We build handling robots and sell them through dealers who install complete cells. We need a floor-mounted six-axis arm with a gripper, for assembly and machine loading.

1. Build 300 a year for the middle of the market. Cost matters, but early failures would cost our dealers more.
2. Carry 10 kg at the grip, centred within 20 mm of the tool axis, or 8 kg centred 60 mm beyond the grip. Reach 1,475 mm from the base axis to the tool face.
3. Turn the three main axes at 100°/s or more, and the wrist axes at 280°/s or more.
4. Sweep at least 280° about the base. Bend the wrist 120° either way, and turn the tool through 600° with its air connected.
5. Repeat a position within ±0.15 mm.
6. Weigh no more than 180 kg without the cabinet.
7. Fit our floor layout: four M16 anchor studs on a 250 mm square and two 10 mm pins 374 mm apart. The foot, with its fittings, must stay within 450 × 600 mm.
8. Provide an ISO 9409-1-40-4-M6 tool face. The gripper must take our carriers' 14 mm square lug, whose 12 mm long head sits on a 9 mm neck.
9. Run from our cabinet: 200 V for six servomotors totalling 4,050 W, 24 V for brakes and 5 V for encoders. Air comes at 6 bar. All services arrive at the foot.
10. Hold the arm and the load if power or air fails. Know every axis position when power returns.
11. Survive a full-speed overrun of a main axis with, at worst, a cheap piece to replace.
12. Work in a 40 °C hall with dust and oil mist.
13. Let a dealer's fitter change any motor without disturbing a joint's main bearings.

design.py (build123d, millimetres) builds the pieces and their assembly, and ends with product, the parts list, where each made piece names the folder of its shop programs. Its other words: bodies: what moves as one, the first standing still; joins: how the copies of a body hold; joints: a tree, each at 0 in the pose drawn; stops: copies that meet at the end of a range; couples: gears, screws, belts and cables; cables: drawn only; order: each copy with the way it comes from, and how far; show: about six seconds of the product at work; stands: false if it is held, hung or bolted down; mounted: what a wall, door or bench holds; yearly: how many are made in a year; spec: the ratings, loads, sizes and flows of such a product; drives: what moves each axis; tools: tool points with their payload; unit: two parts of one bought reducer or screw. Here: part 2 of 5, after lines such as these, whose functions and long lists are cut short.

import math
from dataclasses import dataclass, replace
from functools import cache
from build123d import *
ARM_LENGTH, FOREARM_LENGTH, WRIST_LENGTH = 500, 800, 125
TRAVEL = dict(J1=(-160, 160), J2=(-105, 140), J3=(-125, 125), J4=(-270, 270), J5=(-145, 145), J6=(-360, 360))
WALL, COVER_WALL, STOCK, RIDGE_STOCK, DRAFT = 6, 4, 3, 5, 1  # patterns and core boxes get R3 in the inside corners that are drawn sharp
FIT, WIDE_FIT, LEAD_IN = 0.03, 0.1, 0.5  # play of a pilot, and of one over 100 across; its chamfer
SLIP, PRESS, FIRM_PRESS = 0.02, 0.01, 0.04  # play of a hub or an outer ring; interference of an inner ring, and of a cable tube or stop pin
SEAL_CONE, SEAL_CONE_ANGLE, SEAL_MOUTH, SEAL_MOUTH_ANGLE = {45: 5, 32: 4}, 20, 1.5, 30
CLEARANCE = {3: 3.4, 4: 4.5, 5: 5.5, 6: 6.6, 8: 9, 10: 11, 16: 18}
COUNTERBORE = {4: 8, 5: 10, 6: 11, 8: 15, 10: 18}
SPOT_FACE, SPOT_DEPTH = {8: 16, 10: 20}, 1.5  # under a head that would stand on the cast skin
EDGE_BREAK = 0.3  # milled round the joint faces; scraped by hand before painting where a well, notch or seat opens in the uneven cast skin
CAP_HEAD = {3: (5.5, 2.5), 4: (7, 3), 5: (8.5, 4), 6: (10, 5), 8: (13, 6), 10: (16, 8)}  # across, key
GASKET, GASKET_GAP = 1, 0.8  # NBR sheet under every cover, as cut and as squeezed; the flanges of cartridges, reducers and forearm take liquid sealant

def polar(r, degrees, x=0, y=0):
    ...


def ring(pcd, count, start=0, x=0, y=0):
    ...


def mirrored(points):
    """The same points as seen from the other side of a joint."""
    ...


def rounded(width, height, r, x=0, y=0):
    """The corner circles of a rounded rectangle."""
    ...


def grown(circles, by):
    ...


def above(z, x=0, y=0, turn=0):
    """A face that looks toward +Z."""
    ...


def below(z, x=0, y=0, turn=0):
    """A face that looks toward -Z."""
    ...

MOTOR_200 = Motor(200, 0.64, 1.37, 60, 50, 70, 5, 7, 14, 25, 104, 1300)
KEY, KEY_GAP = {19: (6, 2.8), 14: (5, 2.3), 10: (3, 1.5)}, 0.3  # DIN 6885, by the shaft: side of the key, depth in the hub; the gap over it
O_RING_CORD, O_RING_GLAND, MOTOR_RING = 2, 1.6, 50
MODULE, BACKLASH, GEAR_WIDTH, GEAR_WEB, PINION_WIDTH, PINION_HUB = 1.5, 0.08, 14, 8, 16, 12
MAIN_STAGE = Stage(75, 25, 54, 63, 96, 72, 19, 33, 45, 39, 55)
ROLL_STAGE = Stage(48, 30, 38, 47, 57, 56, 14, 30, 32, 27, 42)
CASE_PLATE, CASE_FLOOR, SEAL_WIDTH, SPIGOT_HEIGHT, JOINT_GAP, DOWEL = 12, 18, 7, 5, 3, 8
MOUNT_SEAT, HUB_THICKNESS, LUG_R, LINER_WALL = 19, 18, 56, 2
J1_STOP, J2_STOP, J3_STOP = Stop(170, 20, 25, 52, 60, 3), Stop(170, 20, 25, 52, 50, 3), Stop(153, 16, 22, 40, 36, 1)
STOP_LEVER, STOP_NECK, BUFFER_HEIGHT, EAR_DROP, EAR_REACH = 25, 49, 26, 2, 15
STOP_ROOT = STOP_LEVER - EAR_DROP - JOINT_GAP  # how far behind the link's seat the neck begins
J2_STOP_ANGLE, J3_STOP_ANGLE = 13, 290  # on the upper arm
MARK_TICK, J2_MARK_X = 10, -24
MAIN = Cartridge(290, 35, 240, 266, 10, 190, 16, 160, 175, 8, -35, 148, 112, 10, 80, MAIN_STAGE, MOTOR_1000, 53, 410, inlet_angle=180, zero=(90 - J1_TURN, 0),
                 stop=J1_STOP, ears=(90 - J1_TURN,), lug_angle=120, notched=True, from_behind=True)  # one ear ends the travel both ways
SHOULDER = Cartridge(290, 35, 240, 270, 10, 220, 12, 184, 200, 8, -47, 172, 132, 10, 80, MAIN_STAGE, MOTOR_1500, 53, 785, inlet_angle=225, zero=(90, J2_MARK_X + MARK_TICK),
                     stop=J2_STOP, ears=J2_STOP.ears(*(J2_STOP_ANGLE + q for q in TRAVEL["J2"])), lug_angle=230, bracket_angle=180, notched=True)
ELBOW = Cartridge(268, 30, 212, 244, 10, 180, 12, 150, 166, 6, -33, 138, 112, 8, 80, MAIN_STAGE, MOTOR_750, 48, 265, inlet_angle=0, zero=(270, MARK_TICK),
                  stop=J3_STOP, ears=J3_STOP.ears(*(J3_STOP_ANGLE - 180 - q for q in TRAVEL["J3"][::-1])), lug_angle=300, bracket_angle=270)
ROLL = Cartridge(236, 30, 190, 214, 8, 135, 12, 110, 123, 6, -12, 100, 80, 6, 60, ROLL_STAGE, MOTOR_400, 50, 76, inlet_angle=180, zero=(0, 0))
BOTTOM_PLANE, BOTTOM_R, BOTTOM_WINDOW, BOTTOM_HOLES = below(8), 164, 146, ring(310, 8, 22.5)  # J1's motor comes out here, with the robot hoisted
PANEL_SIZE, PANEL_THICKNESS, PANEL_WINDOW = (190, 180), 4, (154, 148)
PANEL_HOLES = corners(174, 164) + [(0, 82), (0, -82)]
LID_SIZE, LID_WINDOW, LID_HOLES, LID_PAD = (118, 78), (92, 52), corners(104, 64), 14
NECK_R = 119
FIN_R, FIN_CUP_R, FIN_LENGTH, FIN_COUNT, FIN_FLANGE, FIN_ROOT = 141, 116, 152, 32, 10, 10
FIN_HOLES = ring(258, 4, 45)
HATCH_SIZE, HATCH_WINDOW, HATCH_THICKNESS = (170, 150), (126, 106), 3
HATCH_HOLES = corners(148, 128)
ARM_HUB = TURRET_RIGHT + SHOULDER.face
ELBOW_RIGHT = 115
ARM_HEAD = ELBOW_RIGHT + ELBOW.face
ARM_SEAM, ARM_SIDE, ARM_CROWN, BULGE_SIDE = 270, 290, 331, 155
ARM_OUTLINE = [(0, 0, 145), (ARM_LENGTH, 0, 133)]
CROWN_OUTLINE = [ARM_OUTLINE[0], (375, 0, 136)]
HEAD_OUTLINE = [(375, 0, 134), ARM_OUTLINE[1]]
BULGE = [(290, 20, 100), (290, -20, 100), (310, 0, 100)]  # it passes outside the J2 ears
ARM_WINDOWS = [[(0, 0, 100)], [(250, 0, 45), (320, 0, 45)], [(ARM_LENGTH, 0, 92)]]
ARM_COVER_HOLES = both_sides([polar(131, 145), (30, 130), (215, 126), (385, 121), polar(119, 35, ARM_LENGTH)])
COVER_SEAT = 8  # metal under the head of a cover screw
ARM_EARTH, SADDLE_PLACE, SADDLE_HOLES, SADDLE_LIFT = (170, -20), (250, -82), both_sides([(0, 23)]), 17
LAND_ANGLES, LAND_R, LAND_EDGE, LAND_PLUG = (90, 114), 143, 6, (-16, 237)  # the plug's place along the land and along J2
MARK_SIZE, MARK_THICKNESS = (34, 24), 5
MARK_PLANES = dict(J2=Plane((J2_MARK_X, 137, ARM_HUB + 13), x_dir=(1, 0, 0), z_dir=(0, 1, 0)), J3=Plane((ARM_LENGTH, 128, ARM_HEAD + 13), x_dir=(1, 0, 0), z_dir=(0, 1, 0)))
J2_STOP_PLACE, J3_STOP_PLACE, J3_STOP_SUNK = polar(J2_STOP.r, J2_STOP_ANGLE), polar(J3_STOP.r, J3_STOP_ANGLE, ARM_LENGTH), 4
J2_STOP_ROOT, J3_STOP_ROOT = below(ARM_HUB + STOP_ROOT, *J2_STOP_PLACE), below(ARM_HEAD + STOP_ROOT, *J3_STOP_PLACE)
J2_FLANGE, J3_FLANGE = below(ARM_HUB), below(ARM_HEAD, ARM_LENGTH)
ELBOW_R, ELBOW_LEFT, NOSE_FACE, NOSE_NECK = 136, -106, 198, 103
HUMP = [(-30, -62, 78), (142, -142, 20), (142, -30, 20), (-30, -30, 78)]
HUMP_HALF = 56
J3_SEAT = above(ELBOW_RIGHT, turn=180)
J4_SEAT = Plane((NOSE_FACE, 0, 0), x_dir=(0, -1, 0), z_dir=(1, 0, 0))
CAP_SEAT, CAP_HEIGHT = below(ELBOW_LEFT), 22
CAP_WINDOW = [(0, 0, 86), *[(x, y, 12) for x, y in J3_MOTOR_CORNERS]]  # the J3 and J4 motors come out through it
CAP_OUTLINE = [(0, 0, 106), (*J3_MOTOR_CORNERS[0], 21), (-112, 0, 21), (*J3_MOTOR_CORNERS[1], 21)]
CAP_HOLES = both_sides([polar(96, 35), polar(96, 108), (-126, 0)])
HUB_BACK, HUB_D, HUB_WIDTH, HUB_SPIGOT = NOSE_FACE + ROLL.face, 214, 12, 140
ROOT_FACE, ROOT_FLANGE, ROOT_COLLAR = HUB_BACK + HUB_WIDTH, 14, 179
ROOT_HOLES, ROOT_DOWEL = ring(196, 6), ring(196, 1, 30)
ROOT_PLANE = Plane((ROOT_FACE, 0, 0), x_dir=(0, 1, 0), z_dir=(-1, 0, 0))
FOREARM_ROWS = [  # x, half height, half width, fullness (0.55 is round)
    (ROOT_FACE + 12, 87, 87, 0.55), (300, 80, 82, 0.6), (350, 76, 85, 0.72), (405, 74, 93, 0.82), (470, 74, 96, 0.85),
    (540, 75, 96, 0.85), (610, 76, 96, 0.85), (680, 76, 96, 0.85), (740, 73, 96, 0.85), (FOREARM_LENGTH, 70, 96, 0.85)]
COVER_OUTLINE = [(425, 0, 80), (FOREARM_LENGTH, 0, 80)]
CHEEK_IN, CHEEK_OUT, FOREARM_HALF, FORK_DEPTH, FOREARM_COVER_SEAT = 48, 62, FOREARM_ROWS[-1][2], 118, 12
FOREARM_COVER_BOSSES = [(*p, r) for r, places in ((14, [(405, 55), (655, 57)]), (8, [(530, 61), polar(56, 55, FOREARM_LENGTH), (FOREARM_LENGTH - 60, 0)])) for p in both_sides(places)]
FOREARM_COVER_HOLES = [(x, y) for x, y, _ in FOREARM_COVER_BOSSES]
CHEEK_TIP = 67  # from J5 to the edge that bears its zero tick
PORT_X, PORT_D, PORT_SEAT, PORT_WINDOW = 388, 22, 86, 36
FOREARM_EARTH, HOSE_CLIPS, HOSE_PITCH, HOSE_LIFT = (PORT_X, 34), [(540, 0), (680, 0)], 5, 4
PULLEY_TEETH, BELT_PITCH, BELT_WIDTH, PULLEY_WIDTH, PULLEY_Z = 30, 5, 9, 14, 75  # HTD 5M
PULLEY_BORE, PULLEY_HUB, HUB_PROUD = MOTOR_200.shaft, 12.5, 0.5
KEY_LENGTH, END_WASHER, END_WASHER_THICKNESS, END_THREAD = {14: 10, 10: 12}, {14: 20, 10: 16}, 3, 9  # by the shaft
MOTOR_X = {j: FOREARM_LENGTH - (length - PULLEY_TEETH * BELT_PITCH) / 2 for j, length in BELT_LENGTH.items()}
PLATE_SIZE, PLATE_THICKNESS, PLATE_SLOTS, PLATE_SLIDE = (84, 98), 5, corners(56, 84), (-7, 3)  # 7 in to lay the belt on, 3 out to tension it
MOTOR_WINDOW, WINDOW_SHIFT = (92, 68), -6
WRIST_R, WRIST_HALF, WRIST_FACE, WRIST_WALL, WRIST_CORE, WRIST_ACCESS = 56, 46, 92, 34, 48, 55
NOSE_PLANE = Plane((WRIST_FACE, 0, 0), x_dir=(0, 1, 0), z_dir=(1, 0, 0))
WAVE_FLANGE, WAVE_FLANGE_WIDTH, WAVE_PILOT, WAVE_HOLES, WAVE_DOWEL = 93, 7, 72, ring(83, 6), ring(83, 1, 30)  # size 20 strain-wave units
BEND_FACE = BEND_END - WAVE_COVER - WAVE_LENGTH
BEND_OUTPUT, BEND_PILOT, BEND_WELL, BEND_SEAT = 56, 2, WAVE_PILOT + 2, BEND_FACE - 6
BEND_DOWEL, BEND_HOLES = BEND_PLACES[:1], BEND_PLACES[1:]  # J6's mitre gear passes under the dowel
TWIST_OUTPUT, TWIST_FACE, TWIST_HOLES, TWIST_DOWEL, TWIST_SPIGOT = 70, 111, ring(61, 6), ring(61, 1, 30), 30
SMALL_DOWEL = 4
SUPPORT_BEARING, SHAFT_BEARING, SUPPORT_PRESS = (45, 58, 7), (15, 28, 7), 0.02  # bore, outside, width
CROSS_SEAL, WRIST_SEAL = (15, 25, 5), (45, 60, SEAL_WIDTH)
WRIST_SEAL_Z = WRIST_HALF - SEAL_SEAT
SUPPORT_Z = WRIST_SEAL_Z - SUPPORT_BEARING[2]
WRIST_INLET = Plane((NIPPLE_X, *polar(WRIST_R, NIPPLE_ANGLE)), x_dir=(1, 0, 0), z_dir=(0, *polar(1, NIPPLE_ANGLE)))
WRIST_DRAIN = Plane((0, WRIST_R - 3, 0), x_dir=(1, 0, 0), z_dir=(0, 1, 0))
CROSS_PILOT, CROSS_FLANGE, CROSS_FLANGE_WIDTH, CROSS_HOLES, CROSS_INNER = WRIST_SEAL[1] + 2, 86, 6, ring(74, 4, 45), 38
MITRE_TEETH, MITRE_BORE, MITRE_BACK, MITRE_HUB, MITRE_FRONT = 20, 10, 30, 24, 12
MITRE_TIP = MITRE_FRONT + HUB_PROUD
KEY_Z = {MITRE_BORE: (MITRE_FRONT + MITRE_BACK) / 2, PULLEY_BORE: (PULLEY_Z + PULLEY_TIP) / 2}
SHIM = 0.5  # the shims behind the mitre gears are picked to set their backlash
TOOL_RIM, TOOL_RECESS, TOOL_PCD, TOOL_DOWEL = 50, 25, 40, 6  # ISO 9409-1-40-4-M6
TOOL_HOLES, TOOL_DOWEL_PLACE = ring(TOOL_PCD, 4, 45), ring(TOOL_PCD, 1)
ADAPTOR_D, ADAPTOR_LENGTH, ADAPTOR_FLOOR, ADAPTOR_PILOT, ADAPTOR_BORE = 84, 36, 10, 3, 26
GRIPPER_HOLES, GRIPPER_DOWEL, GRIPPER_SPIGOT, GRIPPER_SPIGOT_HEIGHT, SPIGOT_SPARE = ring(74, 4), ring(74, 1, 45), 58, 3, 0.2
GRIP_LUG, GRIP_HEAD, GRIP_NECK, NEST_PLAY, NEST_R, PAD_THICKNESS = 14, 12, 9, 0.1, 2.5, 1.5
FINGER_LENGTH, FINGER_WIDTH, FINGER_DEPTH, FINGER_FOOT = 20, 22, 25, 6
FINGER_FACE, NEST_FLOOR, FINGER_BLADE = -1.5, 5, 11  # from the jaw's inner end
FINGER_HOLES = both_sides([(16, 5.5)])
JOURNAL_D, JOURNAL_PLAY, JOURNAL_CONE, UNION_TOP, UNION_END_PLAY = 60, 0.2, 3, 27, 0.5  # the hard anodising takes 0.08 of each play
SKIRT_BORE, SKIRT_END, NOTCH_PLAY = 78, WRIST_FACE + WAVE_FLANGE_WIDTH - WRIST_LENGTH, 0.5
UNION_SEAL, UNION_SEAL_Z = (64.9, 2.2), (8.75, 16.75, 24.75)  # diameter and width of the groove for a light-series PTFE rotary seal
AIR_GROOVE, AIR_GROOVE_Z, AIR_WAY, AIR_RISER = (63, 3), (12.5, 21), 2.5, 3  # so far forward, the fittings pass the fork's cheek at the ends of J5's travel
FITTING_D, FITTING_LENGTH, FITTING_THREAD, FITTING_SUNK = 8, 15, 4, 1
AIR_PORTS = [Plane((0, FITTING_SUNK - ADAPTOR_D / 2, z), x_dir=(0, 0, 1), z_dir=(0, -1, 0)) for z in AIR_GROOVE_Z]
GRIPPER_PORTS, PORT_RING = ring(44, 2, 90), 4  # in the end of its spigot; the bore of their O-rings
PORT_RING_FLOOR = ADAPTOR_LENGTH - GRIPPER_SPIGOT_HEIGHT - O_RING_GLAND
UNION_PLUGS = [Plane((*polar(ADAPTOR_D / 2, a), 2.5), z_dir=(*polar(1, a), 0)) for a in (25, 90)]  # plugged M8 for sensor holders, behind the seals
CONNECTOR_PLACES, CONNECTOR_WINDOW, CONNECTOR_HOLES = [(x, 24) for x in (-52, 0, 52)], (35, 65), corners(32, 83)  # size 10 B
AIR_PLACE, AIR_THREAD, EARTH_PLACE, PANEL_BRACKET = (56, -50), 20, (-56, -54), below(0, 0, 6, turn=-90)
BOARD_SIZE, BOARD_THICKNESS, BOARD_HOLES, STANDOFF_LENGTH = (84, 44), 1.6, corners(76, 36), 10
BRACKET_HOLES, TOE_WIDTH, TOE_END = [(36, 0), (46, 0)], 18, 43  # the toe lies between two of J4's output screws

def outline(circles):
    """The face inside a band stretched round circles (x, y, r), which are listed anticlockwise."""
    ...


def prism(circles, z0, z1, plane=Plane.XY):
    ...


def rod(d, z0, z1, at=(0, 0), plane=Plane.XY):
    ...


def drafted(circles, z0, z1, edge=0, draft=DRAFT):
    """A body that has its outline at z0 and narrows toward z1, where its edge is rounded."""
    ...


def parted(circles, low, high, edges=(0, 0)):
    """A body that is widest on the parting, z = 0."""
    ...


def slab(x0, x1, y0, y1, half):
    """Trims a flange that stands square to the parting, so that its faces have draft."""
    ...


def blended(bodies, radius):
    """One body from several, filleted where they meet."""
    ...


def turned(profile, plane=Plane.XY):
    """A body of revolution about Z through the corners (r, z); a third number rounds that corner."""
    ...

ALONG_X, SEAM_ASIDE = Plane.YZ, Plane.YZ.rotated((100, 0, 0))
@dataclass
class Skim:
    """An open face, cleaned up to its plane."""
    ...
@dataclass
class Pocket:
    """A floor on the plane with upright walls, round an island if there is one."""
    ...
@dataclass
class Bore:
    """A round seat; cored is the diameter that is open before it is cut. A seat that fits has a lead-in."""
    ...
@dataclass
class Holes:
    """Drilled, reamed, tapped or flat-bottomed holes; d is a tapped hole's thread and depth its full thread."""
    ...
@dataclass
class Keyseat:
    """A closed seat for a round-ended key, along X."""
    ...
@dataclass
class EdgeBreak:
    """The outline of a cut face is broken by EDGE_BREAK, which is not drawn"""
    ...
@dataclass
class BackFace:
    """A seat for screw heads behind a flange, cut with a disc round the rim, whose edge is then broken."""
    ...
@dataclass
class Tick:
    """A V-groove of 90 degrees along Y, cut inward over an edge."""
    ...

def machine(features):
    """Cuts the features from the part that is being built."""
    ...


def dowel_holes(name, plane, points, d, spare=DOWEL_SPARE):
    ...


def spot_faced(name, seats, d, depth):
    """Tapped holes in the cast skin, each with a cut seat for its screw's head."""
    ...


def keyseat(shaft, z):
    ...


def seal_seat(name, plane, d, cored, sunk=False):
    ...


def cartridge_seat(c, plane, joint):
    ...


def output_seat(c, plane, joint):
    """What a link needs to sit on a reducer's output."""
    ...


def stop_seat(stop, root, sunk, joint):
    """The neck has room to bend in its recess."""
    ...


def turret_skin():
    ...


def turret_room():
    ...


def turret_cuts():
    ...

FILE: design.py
def make_turret():
    with BuildPart() as turret:
        add(turret_skin())
        add(turret_room(), mode=Mode.SUBTRACT)
        machine(turret_cuts())
    return turret.part


@cache
def ribbed_cover_skin():
    lean = FIN_LENGTH * math.tan(math.radians(DRAFT))
    side = Face(Wire.make_polygon([(FIN_CUP_R - 30, 0, FIN_FLANGE - 1), (FIN_R, 0, FIN_FLANGE - 1), (FIN_R - lean, 0, FIN_LENGTH), (FIN_CUP_R - 30, 0, FIN_LENGTH)]))
    side = side.fillet_2d(34, [side.vertices().sort_by_distance((FIN_R, 0, FIN_LENGTH))[0]])
    wedge = Face(Wire.make_polygon([(0, FIN_ROOT / 2, 0), (0, FIN_ROOT / 2 - lean, FIN_LENGTH + 1), (0, lean - FIN_ROOT / 2, FIN_LENGTH + 1), (0, -FIN_ROOT / 2, 0)]))
    fin = Solid.extrude(Pos(0, -FIN_ROOT) * side, (0, 2 * FIN_ROOT, 0)) & Solid.extrude(wedge, (2 * FIN_R, 0, 0))
    with BuildPart() as skin:
        add(drafted([(0, 0, FIN_R + 2)], -STOCK, FIN_FLANGE))
        add(drafted([(0, 0, FIN_CUP_R + 1)], 0, FIN_LENGTH - 8, 20))
        add([Rot(0, 0, 360 * (k + 0.5) / FIN_COUNT) * fin for k in range(FIN_COUNT)])
    return skin.part


def ribbed_cover_room():
    return drafted([(0, 0, FIN_CUP_R - COVER_WALL)], -STOCK - 1, FIN_LENGTH - 13, 16)


def ribbed_cover_cuts():
    return [
        Skim("Joint face", below(0), [(0, 0, FIN_R)], land=32),
        EdgeBreak("Edge of the joint face", below(0)),
        Holes("Screws", below(0), FIN_HOLES, CLEARANCE[6], FIN_FLANGE + 1),
        Holes("Screw seats", above(FIN_FLANGE), FIN_HOLES, 12, FIN_FLANGE - COVER_SEAT, "flat"),
    ]


def make_ribbed_cover():
    with BuildPart() as cover:
        add(ribbed_cover_skin())
        add(ribbed_cover_room(), mode=Mode.SUBTRACT)
        machine(ribbed_cover_cuts())
    return cover.part


# ================================================================ Upper arm
def arm_land(z0, z1):
    """The flat land at the foot of the arm."""
    first, last = LAND_ANGLES
    return drafted([(*polar(r, a), LAND_EDGE) for r, a in ((LAND_R, first), (LAND_R, last), (LAND_R - 9, (first + last) / 2))], z0, z1, 3)


def land_plug_plane():
    (first, last), (along, z), slope = LAND_ANGLES, LAND_PLUG, math.tan(math.radians(DRAFT))
    middle, r = (first + last) / 2, LAND_R * math.cos(math.radians(last - first) / 2) + LAND_EDGE - (ARM_SEAM + STOCK - z) * slope
    return Plane((*polar(along, middle + 90, *polar(r - SPOT_DEPTH, middle)), z), z_dir=(*polar(1, middle), 0))


def saddle_holes():
    return [(SADDLE_PLACE[0] + x, SADDLE_PLACE[1] + y) for x, y in SADDLE_HOLES]


@cache
def upper_arm_skin():
    top = ARM_SEAM + STOCK
    head = ARM_OUTLINE[1]
    with BuildPart() as skin:
        add(blended([drafted(ARM_OUTLINE, top, ARM_HUB + 2, 8), drafted(BULGE, ARM_HUB + 6, BULGE_SIDE, 14), drafted(grown([head], -2), ARM_HUB + 20, ARM_HEAD - STOCK)], 3))
        add(drafted([(0, 0, NECK_R)], ARM_HUB + 6, ARM_HUB - STOCK))
        add(arm_land(top, ARM_HUB + 26))
        add(drafted([(*p, J3_STOP.boss) for p in (polar(head[2] - 16, J3_STOP_ANGLE, ARM_LENGTH), J3_STOP_PLACE)], top, J3_STOP_ROOT.origin.Z - J3_STOP_SUNK, 3))
    return skin.part


@cache
def upper_arm_room():
    head = ARM_OUTLINE[1]
    with BuildPart() as room:
        add(drafted(grown(ARM_OUTLINE, -WALL), ARM_SEAM - 5, ARM_HUB + 2 + WALL, 4))
        add(drafted(grown([head], -WALL - 3), ARM_HUB + 20, ARM_HEAD + HUB_THICKNESS + STOCK, 6))
        add(drafted(grown(BULGE, -WALL), ARM_HUB + 12, BULGE_SIDE + WALL, 8))
        add(drafted([(0, 0, NECK_R)], ARM_HUB, ARM_HUB + HUB_THICKNESS + STOCK, 5, draft=20), mode=Mode.SUBTRACT)
        add([drafted([(x, y, 12)], ARM_SEAM, ARM_SEAM - 19, 4) for x, y in ARM_COVER_HOLES], mode=Mode.SUBTRACT)
        add([drafted([(*p, 7)], ARM_SEAM, ARM_SEAM - 17, 3) for p in (ARM_EARTH, *saddle_holes())], mode=Mode.SUBTRACT)
        add([rod(2 * J2_STOP.boss, ARM_HUB, ARM_SEAM, J2_STOP_PLACE), drafted([(J2_MARK_X, 140, 26)], ARM_HUB, LAND_PLUG[1], 4)], mode=Mode.SUBTRACT)  # the mark's pad feeds the plug's boss
        add(rod(20, -17, 0, plane=land_plug_plane()), mode=Mode.SUBTRACT)
        add([prism(window, ARM_SEAM - 12, ARM_SEAM + 30) for window in ARM_WINDOWS])
        add([rod(MAIN.spigot - 2 * STOCK, -40, 30, plane=plane) for plane in (J2_FLANGE, J3_FLANGE)])
    return room.part


def upper_arm_cuts():
    """The arm is too long for the mill, so its threads and dowel holes are made in a jig."""
    seam = above(ARM_SEAM)
    cuts = [
        Skim("Cover face", seam, grown(ARM_OUTLINE, 4)),
        Skim("End of the J3 stop's boss", seam, [(*J3_STOP_PLACE, J3_STOP.boss + 6)]),
        EdgeBreak("Edge of the cover face", seam),
        Holes("Cover screws", seam, ARM_COVER_HOLES, 5, 11, "tap"),
        Holes("Saddle screws", seam, saddle_holes(), 5, 12, "tap"),
        Holes("Earth screw", seam, [ARM_EARTH], 4, 8, "tap"),
        *[Bore(f"{joint} screw seat", above(z + HUB_THICKNESS + STOCK, x), c.output_pcd + 2 * c.output_screw + 4, STOCK, c.spigot - 2 * STOCK, fit=False)
          for joint, c, x, z in (("J2", SHOULDER, 0, ARM_HUB), ("J3", ELBOW, ARM_LENGTH, ARM_HEAD))],
        Skim("J3 output face", J3_FLANGE, grown([(0, 0, ARM_OUTLINE[1][2])], 8)),
        EdgeBreak("Edge of the J3 output face", J3_FLANGE),
        Skim("J2 output face", J2_FLANGE, [(0, 0, NECK_R)]),
        *output_seat(SHOULDER, J2_FLANGE, "J2"),
        *output_seat(ELBOW, J3_FLANGE, "J3"),
        *stop_seat(J2_STOP, J2_STOP_ROOT, STOP_ROOT - 2, "J2"),
        *stop_seat(J3_STOP, J3_STOP_ROOT, J3_STOP_SUNK, "J3"),
        *[Pocket(f"{joint} zero mark seat", plane, rounded(MARK_SIZE[0] + 0.2, MARK_SIZE[1] + 10, 5, 0, 5), 8, 8) for joint, plane in MARK_PLANES.items()],
        *[Holes(f"{joint} zero mark screw", plane, [(0, 0)], 5, 9, "tap") for joint, plane in MARK_PLANES.items()],
        *spot_faced("Accessory screw", [land_plug_plane()], 8, 10),
    ]
    return [replace(cut, jig=True) if isinstance(cut, Holes) and cut.kind in ("tap", "ream") else cut for cut in cuts]


def make_upper_arm():
    with BuildPart() as arm:
        add(upper_arm_skin())
        add(upper_arm_room(), mode=Mode.SUBTRACT)
        machine(upper_arm_cuts())
    return arm.part


@cache
def arm_cover_skin():
    low = ARM_SEAM - STOCK
    with BuildPart() as skin:
        add(blended([drafted(HEAD_OUTLINE, low, ARM_SIDE, 9), drafted(CROWN_OUTLINE, low, ARM_CROWN, 11)], 3))
        add(arm_land(low, ARM_CROWN - 18))
    return skin.part


@cache
def arm_cover_room():
    low = ARM_SEAM - STOCK - 1
    with BuildPart() as room:
        add(drafted(grown(HEAD_OUTLINE, -COVER_WALL - 1), low, ARM_SIDE - COVER_WALL - 1, 5))
        add(drafted(grown(CROWN_OUTLINE, -COVER_WALL - 1), low, ARM_CROWN - COVER_WALL - 1, 7))
        add([drafted([(x, y, 13)], ARM_CROWN, low - 1) for x, y in ARM_COVER_HOLES], mode=Mode.SUBTRACT)
    return room.part


def arm_cover_cuts():
    return [
        Skim("Joint face", below(ARM_SEAM), grown(ARM_OUTLINE, 4)),
        EdgeBreak("Edge of the joint face", below(ARM_SEAM)),
        Holes("Screws", below(ARM_SEAM), ARM_COVER_HOLES, CLEARANCE[5], COVER_SEAT + 1),
        Holes("Screw wells", above(ARM_CROWN), ARM_COVER_HOLES, COUNTERBORE[5], ARM_CROWN - ARM_SEAM - COVER_SEAT, "flat"),
    ]


def make_arm_cover():
    with BuildPart() as cover:
        add(arm_cover_skin())
        add(arm_cover_room(), mode=Mode.SUBTRACT)
        machine(arm_cover_cuts())
    return cover.part


# ================================================================ Elbow
@cache
def elbow_skin():
    r = ROLL.flange / 2
    drum = parted([(0, 0, ELBOW_R)], ELBOW_LEFT + 2, ELBOW_RIGHT + STOCK, (26, 0))
    nose = turned([(0, 40), (NOSE_NECK - 22, 40), (NOSE_NECK, 146, 40), (r, 172, 16), (r, NOSE_FACE + 10), (0, NOSE_FACE + 10)], SEAM_ASIDE)
    nose &= slab(0, NOSE_FACE + RIDGE_STOCK, -ELBOW_R, ELBOW_R, ELBOW_R)
    with BuildPart() as skin:
        add(blended([drum, nose, parted(HUMP, -HUMP_HALF, HUMP_HALF, (16, 16))], 14))
        add(drafted(grown(CAP_OUTLINE, 0.5), ELBOW_LEFT + 28, ELBOW_LEFT - STOCK))
    return skin.part


@cache
def elbow_room():
    with BuildPart() as room:
        add(parted([(0, 0, ELBOW_R - WALL)], ELBOW_LEFT + 2 + WALL, ELBOW_RIGHT - 11, (20, 0)))
        add(turned([(0, 40), (NOSE_NECK - 22 - WALL, 40), (NOSE_NECK - WALL, 148, 40), (NOSE_NECK - WALL, NOSE_FACE - 22, 3), (0, NOSE_FACE - 22)], SEAM_ASIDE))
        add(parted(grown(HUMP, -WALL), WALL - HUMP_HALF, HUMP_HALF - WALL, (10, 10)))
        add([rod(24, -30, 0, p, J3_SEAT) for p in ELBOW.mount_holes], mode=Mode.SUBTRACT)
        add([rod(16, -18, 0, p, CAP_SEAT) for p in CAP_HOLES], mode=Mode.SUBTRACT)
        add(prism(ELBOW.opening, -40, 20, J3_SEAT))
        add(prism(ROLL.opening, -60, 20, J4_SEAT))
        add(prism(CAP_WINDOW, -30, 20, CAP_SEAT))
    return room.part


def elbow_cuts():
    return [
        *cartridge_seat(ELBOW, J3_SEAT, "J3"),
        Skim("Cap face", CAP_SEAT, CAP_OUTLINE, land=26),
        EdgeBreak("Edge of the cap face", CAP_SEAT),
        Holes("Cap screws", CAP_SEAT, CAP_HOLES, 5, 11, "tap"),
        *cartridge_seat(ROLL, J4_SEAT, "J4"),
    ]


def make_elbow_housing():
    with BuildPart() as housing:
        add(elbow_skin())
        add(elbow_room(), mode=Mode.SUBTRACT)
        machine(elbow_cuts())
    return housing.part


def elbow_cap_skin():
    brim = COVER_SEAT + 2
    return blended([drafted(CAP_OUTLINE, -STOCK, brim, 2), drafted(grown(CAP_WINDOW, -1), brim - 1, CAP_HEIGHT, 6, draft=10)], 2)


def elbow_cap_room():
    return drafted(grown(CAP_WINDOW, -COVER_WALL - 1), -STOCK - 1, CAP_HEIGHT - 5, 3, draft=5)


def elbow_cap_cuts():
    return [
        Skim("Joint face", below(0), CAP_OUTLINE, land=26),
        EdgeBreak("Edge of the joint face", below(0)),
        Holes("Screws", below(0), CAP_HOLES, CLEARANCE[5], COVER_SEAT + 3),
        Holes("Screw seats", above(COVER_SEAT + 2), CAP_HOLES, COUNTERBORE[5] + 1, 2, "flat"),
    ]


def make_elbow_cap():
    with BuildPart() as cap:
        add(elbow_cap_skin())
        add(elbow_cap_room(), mode=Mode.SUBTRACT)
        machine(elbow_cap_cuts())
    return cap.part


# ================================================================ Forearm
def scoop(side):
    """The fork's throat is sloped back to let the tool by at the end of J5's travel"""
    r, bend = 10, TRAVEL["J5"][1] + 1
    near, far = (polar(ADAPTOR_D / 2 + 4 - r, bend + 90, *polar(along, bend, FOREARM_LENGTH)) for along in (70, 220))
    return [(x, side * y, r) for x, y in (near, (near[0], far[1]), far)][::side]


FORK = [rounded(260, 220, 20, FOREARM_LENGTH - FORK_DEPTH + 130), scoop(1), scoop(-1)]


def forearm_section(x, high, wide, full):
    """Four arcs round the forearm at x, which lean in from the parting by the draft."""
    lean = full * wide * math.tan(math.radians(DRAFT))
    return [Edge.make_bezier((x, u * high, 0), (x, u * (high - lean), v * full * wide), (x, u * full * high, v * wide), (x, 0, v * wide))
            for u, v in ((1, 1), (1, -1), (-1, -1), (-1, 1))]


@cache
def forearm_body(inset):
    """Forearm and covers as one flowing body, rounded about J5 at its tip."""
    sections = [forearm_section(x, high - inset, wide - inset, full) for x, high, wide, full in FOREARM_ROWS]
    flanks = Solid.make_loft([Wire(edges) for edges in sections]).faces().filter_by(GeomType.PLANE, reverse=True)
    tip = [Face.revolve(edge, 180, Axis((FOREARM_LENGTH, 0, 0), (0, 0, 1))) for edge in sections[-1][2:]]
    return Solid(Shell([Face(Wire(sections[0])), *flanks, *tip])).fix()


def cover_room(side, gap, z):
    """Where a side cover lies."""
    return drafted(grown(COVER_OUTLINE, gap + 1), side * (FOREARM_HALF + 4), side * z, draft=2)


@cache
def forearm_skin():
    front = ROOT_FACE + ROOT_FLANGE + 4
    with BuildPart() as skin:
        add(forearm_body(0))
        add([cover_room(side, -2, CHEEK_OUT + STOCK) for side in (1, -1)], mode=Mode.SUBTRACT)
        add(rod(HUB_D, ROOT_FACE - 10, front + 10, plane=SEAM_ASIDE) & slab(ROOT_FACE - RIDGE_STOCK, front, -HUB_D, HUB_D, HUB_D / 2 + 5))
        add(turned([(0, front - 5), (ROOT_COLLAR / 2 + 4, front - 5), (ROOT_COLLAR / 2 - 6, front + 10), (0, front + 10)], SEAM_ASIDE))  # the collar runs out in a blend
    return skin.part

@cache
def forearm_room():
    with BuildPart() as room:
        add(forearm_body(WALL))
        add([cover_room(side, WALL, CHEEK_OUT - 9) for side in (1, -1)], mode=Mode.SUBTRACT)
        add([prism(grown(gap, WALL), -FOREARM_HALF, FOREARM_HALF) for gap in FORK], mode=Mode.SUBTRACT)
        add(rod(200, ROOT_FACE, ROOT_FACE + ROOT_FLANGE + 4, plane=SEAM_ASIDE), mode=Mode.SUBTRACT)
        add(rod(HUB_SPIGOT - 2 * STOCK, ROOT_FACE - 40, ROOT_FACE + 30, plane=SEAM_ASIDE))
        add([rod(16, side * (CHEEK_OUT - 15), side * CHEEK_OUT, p) for p in FOREARM_COVER_HOLES[:6] for side in (1, -1)], mode=Mode.SUBTRACT)
        add([prism(rounded(*MOTOR_WINDOW, 8, x + WINDOW_SHIFT), -CHEEK_OUT - 25, CHEEK_OUT + 25) for x in MOTOR_X.values()])
        add(rod(PORT_WINDOW, -CHEEK_OUT - 25, CHEEK_OUT + 25, (PORT_X, 0)))
    return room.part


def fork_gap():
    throat, *scoops = (parted(gap, -CHEEK_IN, CHEEK_IN) for gap in FORK)
    return throat.fuse(*scoops)


def forearm_cuts():
    cuts = []
    for side, joint in ((above, "J5"), (below, "J6")):
        face = side(CHEEK_OUT if side is above else -CHEEK_OUT)
        cuts += [
            Pocket("Cover face", face, grown(COVER_OUTLINE, 0.5), FOREARM_HALF - CHEEK_OUT, cast=True),
            EdgeBreak("Edge of the cover face", face),
            Holes("Cover screws", face, FOREARM_COVER_HOLES, 4, 9.5, "tap"),
            Holes(f"{joint} motor plate", face, [(MOTOR_X[joint] + x, y) for x, y in PLATE_SLOTS], 5, 11, "tap"),
        ]
    bend, cross = above(CHEEK_OUT, FOREARM_LENGTH), below(-CHEEK_OUT, FOREARM_LENGTH)
    return cuts + [
        Holes("Earth screw", above(CHEEK_OUT), [FOREARM_EARTH], 4, 11, "tap"),
        Bore("J5 reducer pilot", bend, WAVE_PILOT, CHEEK_OUT - CHEEK_IN + 1),
        Holes("J5 reducer screws", bend, WAVE_HOLES, 4, 16, "tap"),
        dowel_holes("J5 reducer dowel", bend, WAVE_DOWEL, SMALL_DOWEL, 0),
        Bore("Cross-shaft housing pilot", cross, CROSS_PILOT, CHEEK_OUT - CHEEK_IN + 1, in_line=True),
        Holes("Cross-shaft housing screws", cross, CROSS_HOLES, 4, 16, "tap"),
        Skim("Root face", ROOT_PLANE, [(0, 0, HUB_D / 2)], RIDGE_STOCK, land=50),
        EdgeBreak("Edge of the root face", ROOT_PLANE),
        Bore("Hub pilot", ROOT_PLANE, HUB_SPIGOT, 8, HUB_SPIGOT - 2 * STOCK),
        Holes("Root screws", ROOT_PLANE, ROOT_HOLES, CLEARANCE[8], ROOT_FLANGE + 4),
        dowel_holes("Root dowel", ROOT_PLANE, mirrored(ROOT_DOWEL), ROLL.output_dowel_d, 0),
        BackFace("Root screw seat", ROOT_PLANE, ROOT_COLLAR, HUB_D, ROOT_FLANGE),
        Tick("J5 zero tick", Plane((FOREARM_LENGTH + CHEEK_TIP, 0, 0), x_dir=(0, 1, 0), z_dir=(1, 0, 0)), 0, CHEEK_IN - 3, CHEEK_OUT - 2, 1.5),
    ]


def make_forearm():
    with BuildPart() as forearm:
        add(forearm_skin())
        add(forearm_room(), mode=Mode.SUBTRACT)
        add(fork_gap(), mode=Mode.SUBTRACT)
        machine(forearm_cuts())
    return forearm.part


@cache
def forearm_cover_skin():
    return forearm_body(0) & drafted(grown(COVER_OUTLINE, -0.5), CHEEK_OUT - STOCK, FOREARM_HALF + 2)


@cache
def forearm_cover_room():
    low = CHEEK_OUT - STOCK - 1
    with BuildPart() as room:
        add(forearm_body(COVER_WALL) & drafted(grown(COVER_OUTLINE, -COVER_WALL - 1), low, FOREARM_HALF + 2))
        add(drafted([(PORT_X, 0, PORT_D / 2 + 8)], FOREARM_HALF, PORT_SEAT - COVER_WALL - 1, draft=10), mode=Mode.SUBTRACT)
        add([drafted([boss], FOREARM_HALF, low - 1, draft=2) for boss in FOREARM_COVER_BOSSES], mode=Mode.SUBTRACT)
    return room.part


def forearm_cover_cuts():
    crown = above(FOREARM_HALF)
    return [
        Skim("Joint face", below(CHEEK_OUT), COVER_OUTLINE),
        EdgeBreak("Edge of the joint face", below(CHEEK_OUT)),
        Holes("Screws", below(CHEEK_OUT), FOREARM_COVER_HOLES, CLEARANCE[4], FOREARM_COVER_SEAT + 1),
        Holes("Screw wells", crown, FOREARM_COVER_HOLES, COUNTERBORE[4], FOREARM_HALF - CHEEK_OUT - FOREARM_COVER_SEAT, "flat"),
        Bore("Grommet seat", above(FOREARM_HALF, PORT_X), PORT_D + 8, FOREARM_HALF - PORT_SEAT, fit=False),
        Bore("Grommet hole", above(PORT_SEAT, PORT_X), PORT_D, 8, fit=False),
    ]


def make_forearm_cover():
    with BuildPart() as cover:
        add(forearm_cover_skin())
        add(forearm_cover_room(), mode=Mode.SUBTRACT)
        machine(forearm_cover_cuts())
    return cover.part


# ================================================================ Wrist
@cache
def wrist_skin():
    nose = turned([(0, 0), (WRIST_HALF + 1, 0), (WRIST_R, 50, 100), (WRIST_R, WRIST_FACE - 8, 10), (WRIST_R - 6, WRIST_FACE + 2), (0, WRIST_FACE + 4)], SEAM_ASIDE)
    with BuildPart() as skin:
        add(blended([parted([(0, 0, WRIST_R - 1)], -WRIST_HALF - 2, WRIST_HALF + 2, (5, 5)), nose], 3))
        Box(3 * WRIST_FACE, 3 * WRIST_R, 2 * WRIST_HALF + 2 * STOCK, mode=Mode.INTERSECT)
        add(drafted([(0, 0, BEND_WELL / 2 - 2)], WRIST_HALF + STOCK + 1, BEND_FACE + BEND_PILOT + STOCK, 3, draft=2), mode=Mode.SUBTRACT)
    return skin.part


@cache
def wrist_room():
    with BuildPart() as room:
        add(parted([(0, 0, WRIST_R - 11)], -WRIST_WALL, BEND_SEAT - 2, (3, 8)))
        add(rod(WAVE_PILOT - 2 * STOCK, 10, WRIST_FACE + 30, plane=ALONG_X))
        add([rod(BEND_WELL + 2 * WALL, BEND_SEAT - 2, WRIST_HALF), rod(WRIST_SEAL[1] + 2 * WALL, -WRIST_HALF, 4 - SUPPORT_Z)], mode=Mode.SUBTRACT)
        add(rod(WRIST_CORE, -WRIST_HALF - 28, 0))
    return room.part


def wrist_cuts():
    right, left, flank = above(WRIST_HALF), below(-WRIST_HALF), [(x, 0, WRIST_R) for x in (0, WRIST_FACE - 30)]
    return [
        Skim("Right flank", right, flank),
        Bore("Well for the J5 reducer", right, BEND_WELL, WRIST_HALF - BEND_FACE - BEND_PILOT, fit=False),
        Bore("J5 output pilot", above(BEND_FACE + BEND_PILOT), BEND_OUTPUT, BEND_PILOT),
        Holes("J5 output screws", above(BEND_FACE), BEND_HOLES, CLEARANCE[5], BEND_FACE - BEND_SEAT + 3),
        Holes("J5 output dowel", above(BEND_FACE), BEND_DOWEL, SMALL_DOWEL, BEND_FACE - BEND_SEAT + 3, "ream"),
        Tick("Zero line of J5 and J6", above(WRIST_HALF, turn=-90), 0, WRIST_FACE + 6, CHEEK_TIP - 6),
        Skim("Left flank", left, flank),
        Bore("Access to the J5 screws", left, WRIST_ACCESS, WRIST_HALF - SUPPORT_Z + 6, WRIST_CORE, fit=False),
        seal_seat("Wrist seal seat", left, WRIST_SEAL[1], WRIST_ACCESS),
        Bore("Support bearing seat", below(-WRIST_SEAL_Z), SUPPORT_BEARING[1] - SUPPORT_PRESS, SUPPORT_BEARING[2], WRIST_ACCESS, sunk=True),
        Bore("J5 screw seat", below(BEND_SEAT - 2), WRIST_ACCESS - 1, 2, fit=False),
        Skim("J6 reducer face", NOSE_PLANE, [(0, 0, WRIST_R)], 4),
        Bore("J6 reducer pilot", NOSE_PLANE, WAVE_PILOT, 24, WAVE_PILOT - 2 * STOCK),
        Bore("Way in for the J6 mitre", NOSE_PLANE.offset(BEND_WELL / 2 + WALL + 2 - WRIST_FACE), MODULE * MITRE_TEETH + 5, 22, fit=False),
        Holes("J6 reducer screws", NOSE_PLANE, WAVE_HOLES, 4, 11, "tap"),
        dowel_holes("J6 reducer dowel", NOSE_PLANE, WAVE_DOWEL, SMALL_DOWEL, 0),
        Holes("Drain seat", WRIST_DRAIN.offset(2), [(0, 0)], 12, 2, "flat"),
        Holes("Drain screw", WRIST_DRAIN, [(0, 0)], 6, 12, "tap"),
        Holes("Grease inlet", WRIST_INLET, [(0, 0)], 6, 9, "tap", deeper=14, jig=True),
    ]


def make_wrist_body():
    with BuildPart() as body:
        add(wrist_skin())
        add(wrist_room(), mode=Mode.SUBTRACT)
        machine(wrist_cuts())
    return body.part


@dataclass
class Round:
    """Outside and inside of a turned piece as steps (diameter, from z, to z), rising along Z. Outer corners are chamfered, and slight steps tapered."""
    outside: list
    inside: list = ()
    chamfer: float = LEAD_IN
    root: float = 0  # radius in the inside corners of a piece that is quenched
    cone: float = 0  # length of the lead-in for a shaft seal, at the lower end

    def contour(self, inner=False):
        steps, sign, points = (self.inside, -1, []) if inner else (self.outside, 1, [])
        for k, (d, z0, z1) in enumerate(steps):
            for z, other, way in ((z0, k - 1, 1), (z1, k + 1, -1)):
                drop = sign * (d - steps[other][0]) / 2 if 0 <= other < len(steps) else math.inf
                across, along = (self.chamfer, self.chamfer) if drop > self.chamfer + 0.4 else (drop, 1)
                if self.cone and other < 0 and not inner:
                    across, along = self.cone * math.tan(math.radians(SEAL_CONE_ANGLE)), self.cone
                corner = [(d / 2 - sign * across, z), (d / 2, z + way * along)] if drop > 0 else [(d / 2, z, self.root) if self.root else (d / 2, z)]
                points += [p for p in corner[::way] if not points or math.dist(p[:2], points[-1][:2]) > 0.001]
        return points

    def solid(self):
        outer = self.contour()
        return turned(outer + (self.contour(True)[::-1] or [(0, outer[-1][1]), (0, outer[0][1])]))


def gear_teeth(teeth, z0, z1):
    """An involute spur gear of 20 degrees, with a tooth on +X."""
    pitch_r, pressure = MODULE * teeth / 2, math.radians(20)
    base, root, tip = pitch_r * math.cos(pressure), pitch_r - 1.25 * MODULE, pitch_r + MODULE + 0.2

    def half(r):
        roll = math.acos(min(base / r, 1))
        return math.degrees((math.pi * MODULE / 2 - BACKLASH) / (2 * pitch_r) + math.tan(pressure) - pressure - math.tan(roll) + roll)

    radii, edges = (root, pitch_r, tip), []
    for k in range(teeth):
        a, b = 360 * k / teeth, 360 * (k + 1) / teeth
        edges += [Edge.make_three_point_arc(*(polar(r, a - half(r)) for r in radii)), Edge.make_line(polar(tip, a - half(tip)), polar(tip, a + half(tip))),
                  Edge.make_three_point_arc(*(polar(r, a + half(r)) for r in radii[::-1])), Edge.make_line(polar(root, a + half(root)), polar(root, b - half(root)))]
    return Solid.extrude(Pos(0, 0, z0) * Face(Wire(edges)), (0, 0, z1 - z0))


def centre_gear_blank(s):
    return Round([(MODULE * (s.teeth + 2), 0, GEAR_WIDTH)], [(s.recess, 0, GEAR_WIDTH - GEAR_WEB), (s.bore, GEAR_WIDTH - GEAR_WEB, GEAR_WIDTH)], root=1)


def centre_gear_cuts(s):
    return [Holes("Screws", above(GEAR_WIDTH), s.gear_holes, CLEARANCE[4], GEAR_WEB + 0.5)]


def centre_gear(s):
    with BuildPart() as gear:
        add(centre_gear_blank(s).solid())
        add(gear_teeth(s.teeth, -1, GEAR_WIDTH + 1), mode=Mode.INTERSECT)
        machine(centre_gear_cuts(s))
    return gear.part


def pinion_blank(s):
    top = PINION_HUB + PINION_WIDTH
    return Round([(s.pinion_hub, 0, PINION_HUB), (MODULE * (s.pinion_teeth + 2), PINION_HUB, top)], [(s.pinion_bore, 0, top)], root=1)


def pinion_cuts(s):
    hub = Plane((s.pinion_hub / 2, 0, PINION_HUB / 2), z_dir=(1, 0, 0))
    return [Holes("Set screw", hub, [(0, 0)], 4, (s.pinion_hub - s.pinion_bore) / 2, "tap")]


def pinion(s):
    width, depth = KEY[s.pinion_bore]
    with BuildPart() as part:
        add(pinion_blank(s).solid())
        add(gear_teeth(s.pinion_teeth, -1, PINION_HUB + PINION_WIDTH + 1), mode=Mode.INTERSECT)
        Box(s.pinion_bore / 2 + depth, width, PINION_HUB + PINION_WIDTH, align=(Align.MIN, Align.CENTER, Align.MIN), mode=Mode.SUBTRACT)
        machine(pinion_cuts(s))
    return part.part


def make_centre_gear():
    return centre_gear(MAIN_STAGE)


def make_roll_gear():
    return centre_gear(ROLL_STAGE)


def make_pinion():
    return pinion(MAIN_STAGE)


def make_roll_pinion():
    return pinion(ROLL_STAGE)


def tube_shape(c):
    """Its collar sits on the reducer's spigot, at z = 0; its far end runs in the lip seal. J1 and J3 take the tube of J2."""
    s, length = c.stage, c.face + SPIGOT_HEIGHT - c.motor_face - 2
    return Round([(s.tube - 0.1, -length, -TUBE_GRIP), (s.tube + FIRM_PRESS, -TUBE_GRIP, 0), (s.tube + 5, 0, TUBE_COLLAR)], [(s.tube_bore, -length, TUBE_COLLAR)], cone=SEAL_CONE[s.tube])


def liner_shape(c):
    """The harness slides on acetal, which stands out of the steel tube at both ends."""
    s, end = c.stage, tube_shape(c).outside[0][1] - 2
    return Round([(s.tube_bore - 0.2, end, -TUBE_GRIP), (s.tube_bore + 0.08, -TUBE_GRIP, TUBE_COLLAR), (s.tube, TUBE_COLLAR, 2 * TUBE_COLLAR)], [(s.tube_bore - 2 * LINER_WALL, end, 2 * TUBE_COLLAR)], 0.6)


def stop_pin_shape(stop):
    """The neck begins at z = 0."""
    return Round([(stop.shank + FIRM_PRESS, -stop.seat, 0), (stop.neck, 0, STOP_NECK)], root=2)


STOP_PIN_CUTS = [Holes("Thread to pull it by", above(STOP_NECK), [(0, 0)], 8, 12, "tap")]
TUBE_GRIP, TUBE_COLLAR = 12, 3
HUB = Round([(HUB_D, 0, HUB_WIDTH), (HUB_SPIGOT - WIDE_FIT, HUB_WIDTH, HUB_WIDTH + 6)], [(ROLL.spigot, 0, HUB_WIDTH), (HUB_SPIGOT - 14, HUB_WIDTH, HUB_WIDTH + 6)])
HUB_FACE, HUB_BRACKET = above(HUB_WIDTH), above(HUB_WIDTH, turn=180)
HUB_HOLES = [Holes("J4 output screws", HUB_FACE, ROLL.output_holes, CLEARANCE[6], HUB_WIDTH + 0.3), Holes("Forearm screws", HUB_FACE, ROOT_HOLES, 8, HUB_WIDTH + 3, "tap"),
             dowel_holes("J4 output dowel", below(0), mirrored(ROLL.output_dowel), ROLL.output_dowel_d, 0), dowel_holes("Forearm dowel", HUB_FACE, ROOT_DOWEL, ROLL.output_dowel_d),
             Holes("Harness bracket", HUB_BRACKET, BRACKET_HOLES, 4, HUB_WIDTH + 2, "tap")]
# J4 turns more than once and has no stop; its true zero is the turn at which the harness lies untwisted.
HUB_TICK = Tick("J4 zero tick", Plane((-HUB_D / 2, 0, 0), x_dir=(0, -1, 0), z_dir=(-1, 0, 0)), 0, -3, HUB_WIDTH + 2)
CROSS_TOP, BEARING_WIDTH = CHEEK_OUT + CROSS_FLANGE_WIDTH, SHAFT_BEARING[2]
CROSS_CONE = SEAL_CONE[WRIST_SEAL[0]]
CROSS_NOSE = SUPPORT_Z - CROSS_CONE
CROSS_HOUSING = Round(  # one journal serves the 6809 and the wrist seal; the pilot is in the cheek before the cone reaches the lip
    [(SUPPORT_BEARING[0] - SLIP, CROSS_NOSE, CHEEK_IN), (CROSS_PILOT - FIT, CHEEK_IN, CHEEK_OUT), (CROSS_FLANGE, CHEEK_OUT, CROSS_TOP)],
    [(SHAFT_BEARING[1] + SLIP, CROSS_NOSE, CROSS_INNER + BEARING_WIDTH), (CROSS_SEAL[1], CROSS_INNER + BEARING_WIDTH, CROSS_TOP - BEARING_WIDTH), (SHAFT_BEARING[1] + SLIP, CROSS_TOP - BEARING_WIDTH, CROSS_TOP)],
    0.4, cone=CROSS_CONE)
CROSS_HOUSING_CUTS = [Holes("Screws", above(CROSS_TOP), CROSS_HOLES, CLEARANCE[4], CROSS_FLANGE_WIDTH + 0.5)]
CROSS_END = PULLEY_Z + PULLEY_HUB + 0.2  # here the end washer seats on the shaft, so that its screw doesn't load the balls
CROSS_SHAFT = Round([(MITRE_BORE - SLIP, MITRE_TIP, MITRE_BACK + SHIM), (18, MITRE_BACK + SHIM, CROSS_INNER), (SHAFT_BEARING[0] + PRESS, CROSS_INNER, PULLEY_Z - 1), (PULLEY_BORE - SLIP, PULLEY_Z - 1, CROSS_END)], (), 0.4)
CROSS_SHAFT_CUTS = [*(keyseat(d, z) for d, z in KEY_Z.items()), *(Holes("End screw", end, [(0, 0)], 4, END_THREAD, "tap", jig=True) for end in (below(MITRE_TIP), above(CROSS_END)))]
SPACER = Round([(19, CROSS_TOP, PULLEY_Z)], [(SHAFT_BEARING[0] + 0.2, CROSS_TOP, PULLEY_Z)], 0.3)
FLANGE_STEP, FLANGE_LENGTH = 6, WRIST_LENGTH - TWIST_FACE
TOOL_FLANGE = Round([(TWIST_OUTPUT + 2, 0, FLANGE_STEP), (TOOL_RIM - SLIP, FLANGE_STEP, FLANGE_LENGTH)], [(TWIST_SPIGOT, 0, 3), (14, 3, FLANGE_LENGTH - 6), (TOOL_RECESS, FLANGE_LENGTH - 6, FLANGE_LENGTH)])
TOOL_FLANGE_CUTS = [Holes("J6 output screws", above(FLANGE_STEP), TWIST_HOLES, CLEARANCE[4], FLANGE_STEP + 0.5),
                    Holes("J6 output dowel", above(FLANGE_STEP), TWIST_DOWEL, SMALL_DOWEL, FLANGE_STEP + 0.5, "ream"),
                    Tick("J6 zero tick", above(FLANGE_STEP), 0, TWIST_OUTPUT / 2 + 4, TOOL_RIM / 2 + 4),
                    Holes("Tool screws", above(FLANGE_LENGTH), TOOL_HOLES, 6, FLANGE_LENGTH + 2.5, "tap"),
                    Holes("Tool dowel", above(FLANGE_LENGTH), TOOL_DOWEL_PLACE, TOOL_DOWEL, 7, "ream")]
ADAPTOR_SHOULDER, ADAPTOR_RECESS = UNION_TOP + UNION_END_PLAY, ADAPTOR_LENGTH - GRIPPER_SPIGOT_HEIGHT - SPIGOT_SPARE
ADAPTOR = Round([(JOURNAL_D, -ADAPTOR_PILOT, ADAPTOR_SHOULDER), (ADAPTOR_D, ADAPTOR_SHOULDER, ADAPTOR_LENGTH)],
                [(TOOL_RIM, -ADAPTOR_PILOT, 0), (ADAPTOR_BORE, 0, ADAPTOR_RECESS), (GRIPPER_SPIGOT, ADAPTOR_RECESS, ADAPTOR_LENGTH)], cone=JOURNAL_CONE)
J6_MARK_PLANE, J6_MARK_DEPTH = Plane((FITTING_D, -ADAPTOR_D / 2, 0), x_dir=(1, 0, 0), z_dir=(0, -1, 0)), 1.5  # beside the fittings
AIR_WAY_DEPTH = JOURNAL_D / 2 - math.hypot(*GRIPPER_PORTS[0])
ADAPTOR_CUTS = [Holes("Gripper screws", above(ADAPTOR_LENGTH), GRIPPER_HOLES, 5, 11, "tap"), dowel_holes("Gripper dowel", above(ADAPTOR_LENGTH), GRIPPER_DOWEL, SMALL_DOWEL, 0),
                Holes("Flange screw wells", above(ADAPTOR_RECESS), TOOL_HOLES, COUNTERBORE[6], ADAPTOR_RECESS - ADAPTOR_FLOOR, "flat"),
                Holes("Flange screws", above(ADAPTOR_FLOOR), TOOL_HOLES, CLEARANCE[6], ADAPTOR_FLOOR + 0.5),
                Holes("O-ring seats", above(ADAPTOR_RECESS), GRIPPER_PORTS, PORT_RING + 2 * O_RING_CORD, ADAPTOR_RECESS - PORT_RING_FLOOR, "flat"),
                *(Holes("Air way to the gripper", above(PORT_RING_FLOOR), [port], AIR_RISER, PORT_RING_FLOOR - z + AIR_WAY) for port, z in zip(GRIPPER_PORTS, AIR_GROOVE_Z)),
                replace(dowel_holes("Flange dowel", below(0), TOOL_DOWEL_PLACE, TOOL_DOWEL), walled=True),
                *(Holes("Air way from the groove", Plane((*port, z), z_dir=(*port, 0)).offset(AIR_WAY_DEPTH), [(0, 0)], AIR_WAY, AIR_WAY_DEPTH, eased=True, walled=True)
                  for port, z in zip(GRIPPER_PORTS, AIR_GROOVE_Z)),
                Tick("J6 zero tick", J6_MARK_PLANE, 0, ADAPTOR_SHOULDER - 3, ADAPTOR_SHOULDER + 6, J6_MARK_DEPTH)]
UNION_RING = Round([(ADAPTOR_D, SKIRT_END, UNION_TOP)], [(SKIRT_BORE, SKIRT_END, -ADAPTOR_PILOT), (JOURNAL_D + JOURNAL_PLAY, -ADAPTOR_PILOT, UNION_TOP)], EDGE_BREAK)
UNION_GROOVES = [(d, z - width / 2, z + width / 2) for (d, width), places in ((UNION_SEAL, UNION_SEAL_Z), (AIR_GROOVE, AIR_GROOVE_Z)) for z in places]
NOTCH_WIDTH, NOTCH_DEPTH = CAP_HEAD[4][0] + NOTCH_PLAY, 4 + NOTCH_PLAY
FITTING_SEAT = Plane((0, -ADAPTOR_D / 2, sum(AIR_GROOVE_Z) / 2), x_dir=(0, 0, 1), z_dir=(0, -1, 0))
UNION_RING_CUTS = [*(Pocket("Notch", below(SKIRT_END + NOTCH_DEPTH, x, y, math.degrees(math.atan2(y, x))), rounded(14, NOTCH_WIDTH, 3.5), NOTCH_DEPTH, 5) for x, y in WAVE_HOLES),
                   Keyseat("Seat for the fittings", FITTING_SEAT, AIR_GROOVE_Z[1] - AIR_GROOVE_Z[0] + FITTING_D + 1, FITTING_D + 1, FITTING_SUNK),
                   *(Holes("Air port", p, [(0, 0)], 5, FITTING_THREAD + 1.2, "tap") for p in AIR_PORTS),
                   *(Holes("Air way", p, [(0, 0)], AIR_WAY, (ADAPTOR_D - JOURNAL_D) / 2 - FITTING_SUNK) for p in AIR_PORTS),
                   Tick("J6 zero tick", J6_MARK_PLANE, 0, UNION_TOP + 3, UNION_TOP - 6, J6_MARK_DEPTH),
                   *(Holes("Accessory screws", p, [(0, 0)], 8, 15, "tap", jig=True) for p in UNION_PLUGS)]


def turned_piece(shape, cuts=()):
    with BuildPart() as piece:
        add(shape.solid())
        if cuts:
            machine(cuts)
    return piece.part


def make_cable_tube():
    return turned_piece(tube_shape(SHOULDER))


def make_roll_tube():
    return turned_piece(tube_shape(ROLL))


def make_tube_liner():
    return turned_piece(liner_shape(SHOULDER))


def make_roll_liner():
    return turned_piece(liner_shape(ROLL))


def make_stop_pin():
    return turned_piece(stop_pin_shape(J1_STOP), STOP_PIN_CUTS)


def make_elbow_stop_pin():
    return turned_piece(stop_pin_shape(J3_STOP), STOP_PIN_CUTS)


def make_roll_hub():
    return turned_piece(HUB, [*HUB_HOLES, HUB_TICK])


def make_cross_shaft_housing():
    return turned_piece(CROSS_HOUSING, CROSS_HOUSING_CUTS)


def make_cross_shaft():
    return turned_piece(CROSS_SHAFT, CROSS_SHAFT_CUTS)


def make_spacer():
    return turned_piece(SPACER)


def make_tool_flange():
    return turned_piece(TOOL_FLANGE, TOOL_FLANGE_CUTS)


def make_tool_adaptor():
    return turned_piece(ADAPTOR, ADAPTOR_CUTS)


def make_union_ring():
    with BuildPart() as piece:
        add(UNION_RING.solid())
        add([rod(*groove) for groove in UNION_GROOVES], mode=Mode.SUBTRACT)
        machine(UNION_RING_CUTS)
    return piece.part


NEST_PLANE = Plane((NEST_FLOOR, 0, FINGER_LENGTH / 2), x_dir=(0, -1, 0), z_dir=(-1, 0, 0))
NEST_DEPTH, HOOK_HEIGHT = NEST_FLOOR - FINGER_FACE, PAD_THICKNESS + (GRIP_LUG - GRIP_NECK) / 2 - 0.5
FINGER_CUTS = [Pocket("Nest for the head", NEST_PLANE, rounded(GRIP_LUG + NEST_PLAY, GRIP_HEAD + NEST_PLAY, NEST_R), NEST_DEPTH, 4),
               Pocket("Slot for the neck", NEST_PLANE.offset(HOOK_HEIGHT), rounded(GRIP_LUG + NEST_PLAY, GRIP_LUG, NEST_R, 0, GRIP_LUG / 2), NEST_DEPTH - HOOK_HEIGHT, 4),
               Pocket("Step", above(FINGER_FOOT), rounded(40, 44, 7, FINGER_BLADE + 20), FINGER_LENGTH - FINGER_FOOT, 12),
               Holes("Screws", above(FINGER_FOOT), FINGER_HOLES, CLEARANCE[4], FINGER_FOOT + 0.5)]


def make_finger():
    with BuildPart() as finger:
        with Locations((FINGER_FACE, 0)):
            Box(FINGER_DEPTH, FINGER_WIDTH, FINGER_LENGTH, align=(Align.MIN, Align.CENTER, Align.MIN))
        machine(FINGER_CUTS)
    return finger.part


@dataclass
class Flat:
    """A laser-cut plate: its outline and openings as circles (x, y, r), and the holes that are drilled afterwards."""
    thickness: float
    circles: list
    openings: list
    drilled: list = ()
    ticks: list = ()  # engraved lines along Y: x, from y, to y


def hole_circles(points, d):
    return [[(x, y, d / 2)] for x, y in points]


PANEL_FACE, PLATE_FACE = above(PANEL_THICKNESS), above(PLATE_THICKNESS)
CONNECTOR_SCREWS = [(x + u, y + v) for x, y in CONNECTOR_PLACES for u, v in CONNECTOR_HOLES]
PANEL = Flat(PANEL_THICKNESS, rounded(*PANEL_SIZE, 6),
             hole_circles(PANEL_HOLES, CLEARANCE[5]) + hole_circles([AIR_PLACE], AIR_THREAD + 0.5) + [rounded(*CONNECTOR_WINDOW, 3, *p) for p in CONNECTOR_PLACES],
             [Holes("Connector and earth screws", PANEL_FACE, CONNECTOR_SCREWS + [EARTH_PLACE], 4, PANEL_THICKNESS + 2, "tap"), Holes("Harness bracket", PANEL_BRACKET, BRACKET_HOLES, 4, PANEL_THICKNESS + 2, "tap")])
HATCH = Flat(HATCH_THICKNESS, rounded(*HATCH_SIZE, 8), hole_circles(HATCH_HOLES, CLEARANCE[5]))
BOTTOM = Flat(HATCH_THICKNESS, [(0, 0, BOTTOM_R)], hole_circles(BOTTOM_HOLES, CLEARANCE[5]))
LID = Flat(HATCH_THICKNESS, rounded(*LID_SIZE, 7), hole_circles(LID_HOLES, CLEARANCE[5]), [Holes("Standoffs", above(HATCH_THICKNESS), BOARD_HOLES, 4.2, HATCH_THICKNESS + 1)])
PLATE_MOTOR_HOLES = ring(MOTOR_200.pcd, 4, 45)
MOTOR_PLATE = Flat(PLATE_THICKNESS, rounded(*PLATE_SIZE, 6),
                   hole_circles([(0, 0)], MOTOR_200.pilot + 0.3) + [[(x + u, y, CLEARANCE[5] / 2) for u in PLATE_SLIDE] for x, y in PLATE_SLOTS],
                   [Holes("Motor screws", PLATE_FACE, PLATE_MOTOR_HOLES, 5, PLATE_THICKNESS + 2, "tap")])
ZERO_MARK = Flat(MARK_THICKNESS, rounded(*MARK_SIZE, 5), hole_circles([(0, 0)], CLEARANCE[5]), ticks=[(MARK_TICK, -MARK_SIZE[1] / 2, MARK_SIZE[1] / 2)])

def plate(flat):
    with BuildPart() as piece:
        extrude(outline(flat.circles), flat.thickness)
        add([prism(opening, -1, flat.thickness + 1) for opening in flat.openings], mode=Mode.SUBTRACT)
        for x, y0, y1 in flat.ticks:
            add(block(x - 0.15, x + 0.15, y0, y1, flat.thickness - 0.3, flat.thickness), mode=Mode.SUBTRACT)
        if flat.drilled:
            machine(flat.drilled)
    return piece.part


def make_connector_panel():
    return plate(PANEL)


def make_access_plate():
    return plate(HATCH)


def make_motor_plate():
    return plate(MOTOR_PLATE)


def make_zero_mark():
    return plate(ZERO_MARK)


def make_bottom_plate():
    return plate(BOTTOM)


def make_battery_lid():
    return plate(LID)


def gasket(circles, window, holes, screw=5):
    return plate(Flat(GASKET, circles, [window, *hole_circles(holes, CLEARANCE[screw])]))


def make_panel_gasket():
    return gasket(PANEL.circles, rounded(*PANEL_WINDOW, 10), PANEL_HOLES)


def make_bottom_gasket():
    return gasket(BOTTOM.circles, [(0, 0, BOTTOM_WINDOW)], BOTTOM_HOLES)


def make_lid_gasket():
    return gasket(LID.circles, rounded(*LID_WINDOW, 7), LID_HOLES)


def make_access_gasket():
    return gasket(HATCH.circles, rounded(*HATCH_WINDOW, 14), HATCH_HOLES)


def make_ribbed_cover_gasket():
    return gasket([(0, 0, FIN_R)], [(0, 0, FIN_CUP_R)], FIN_HOLES, 6)
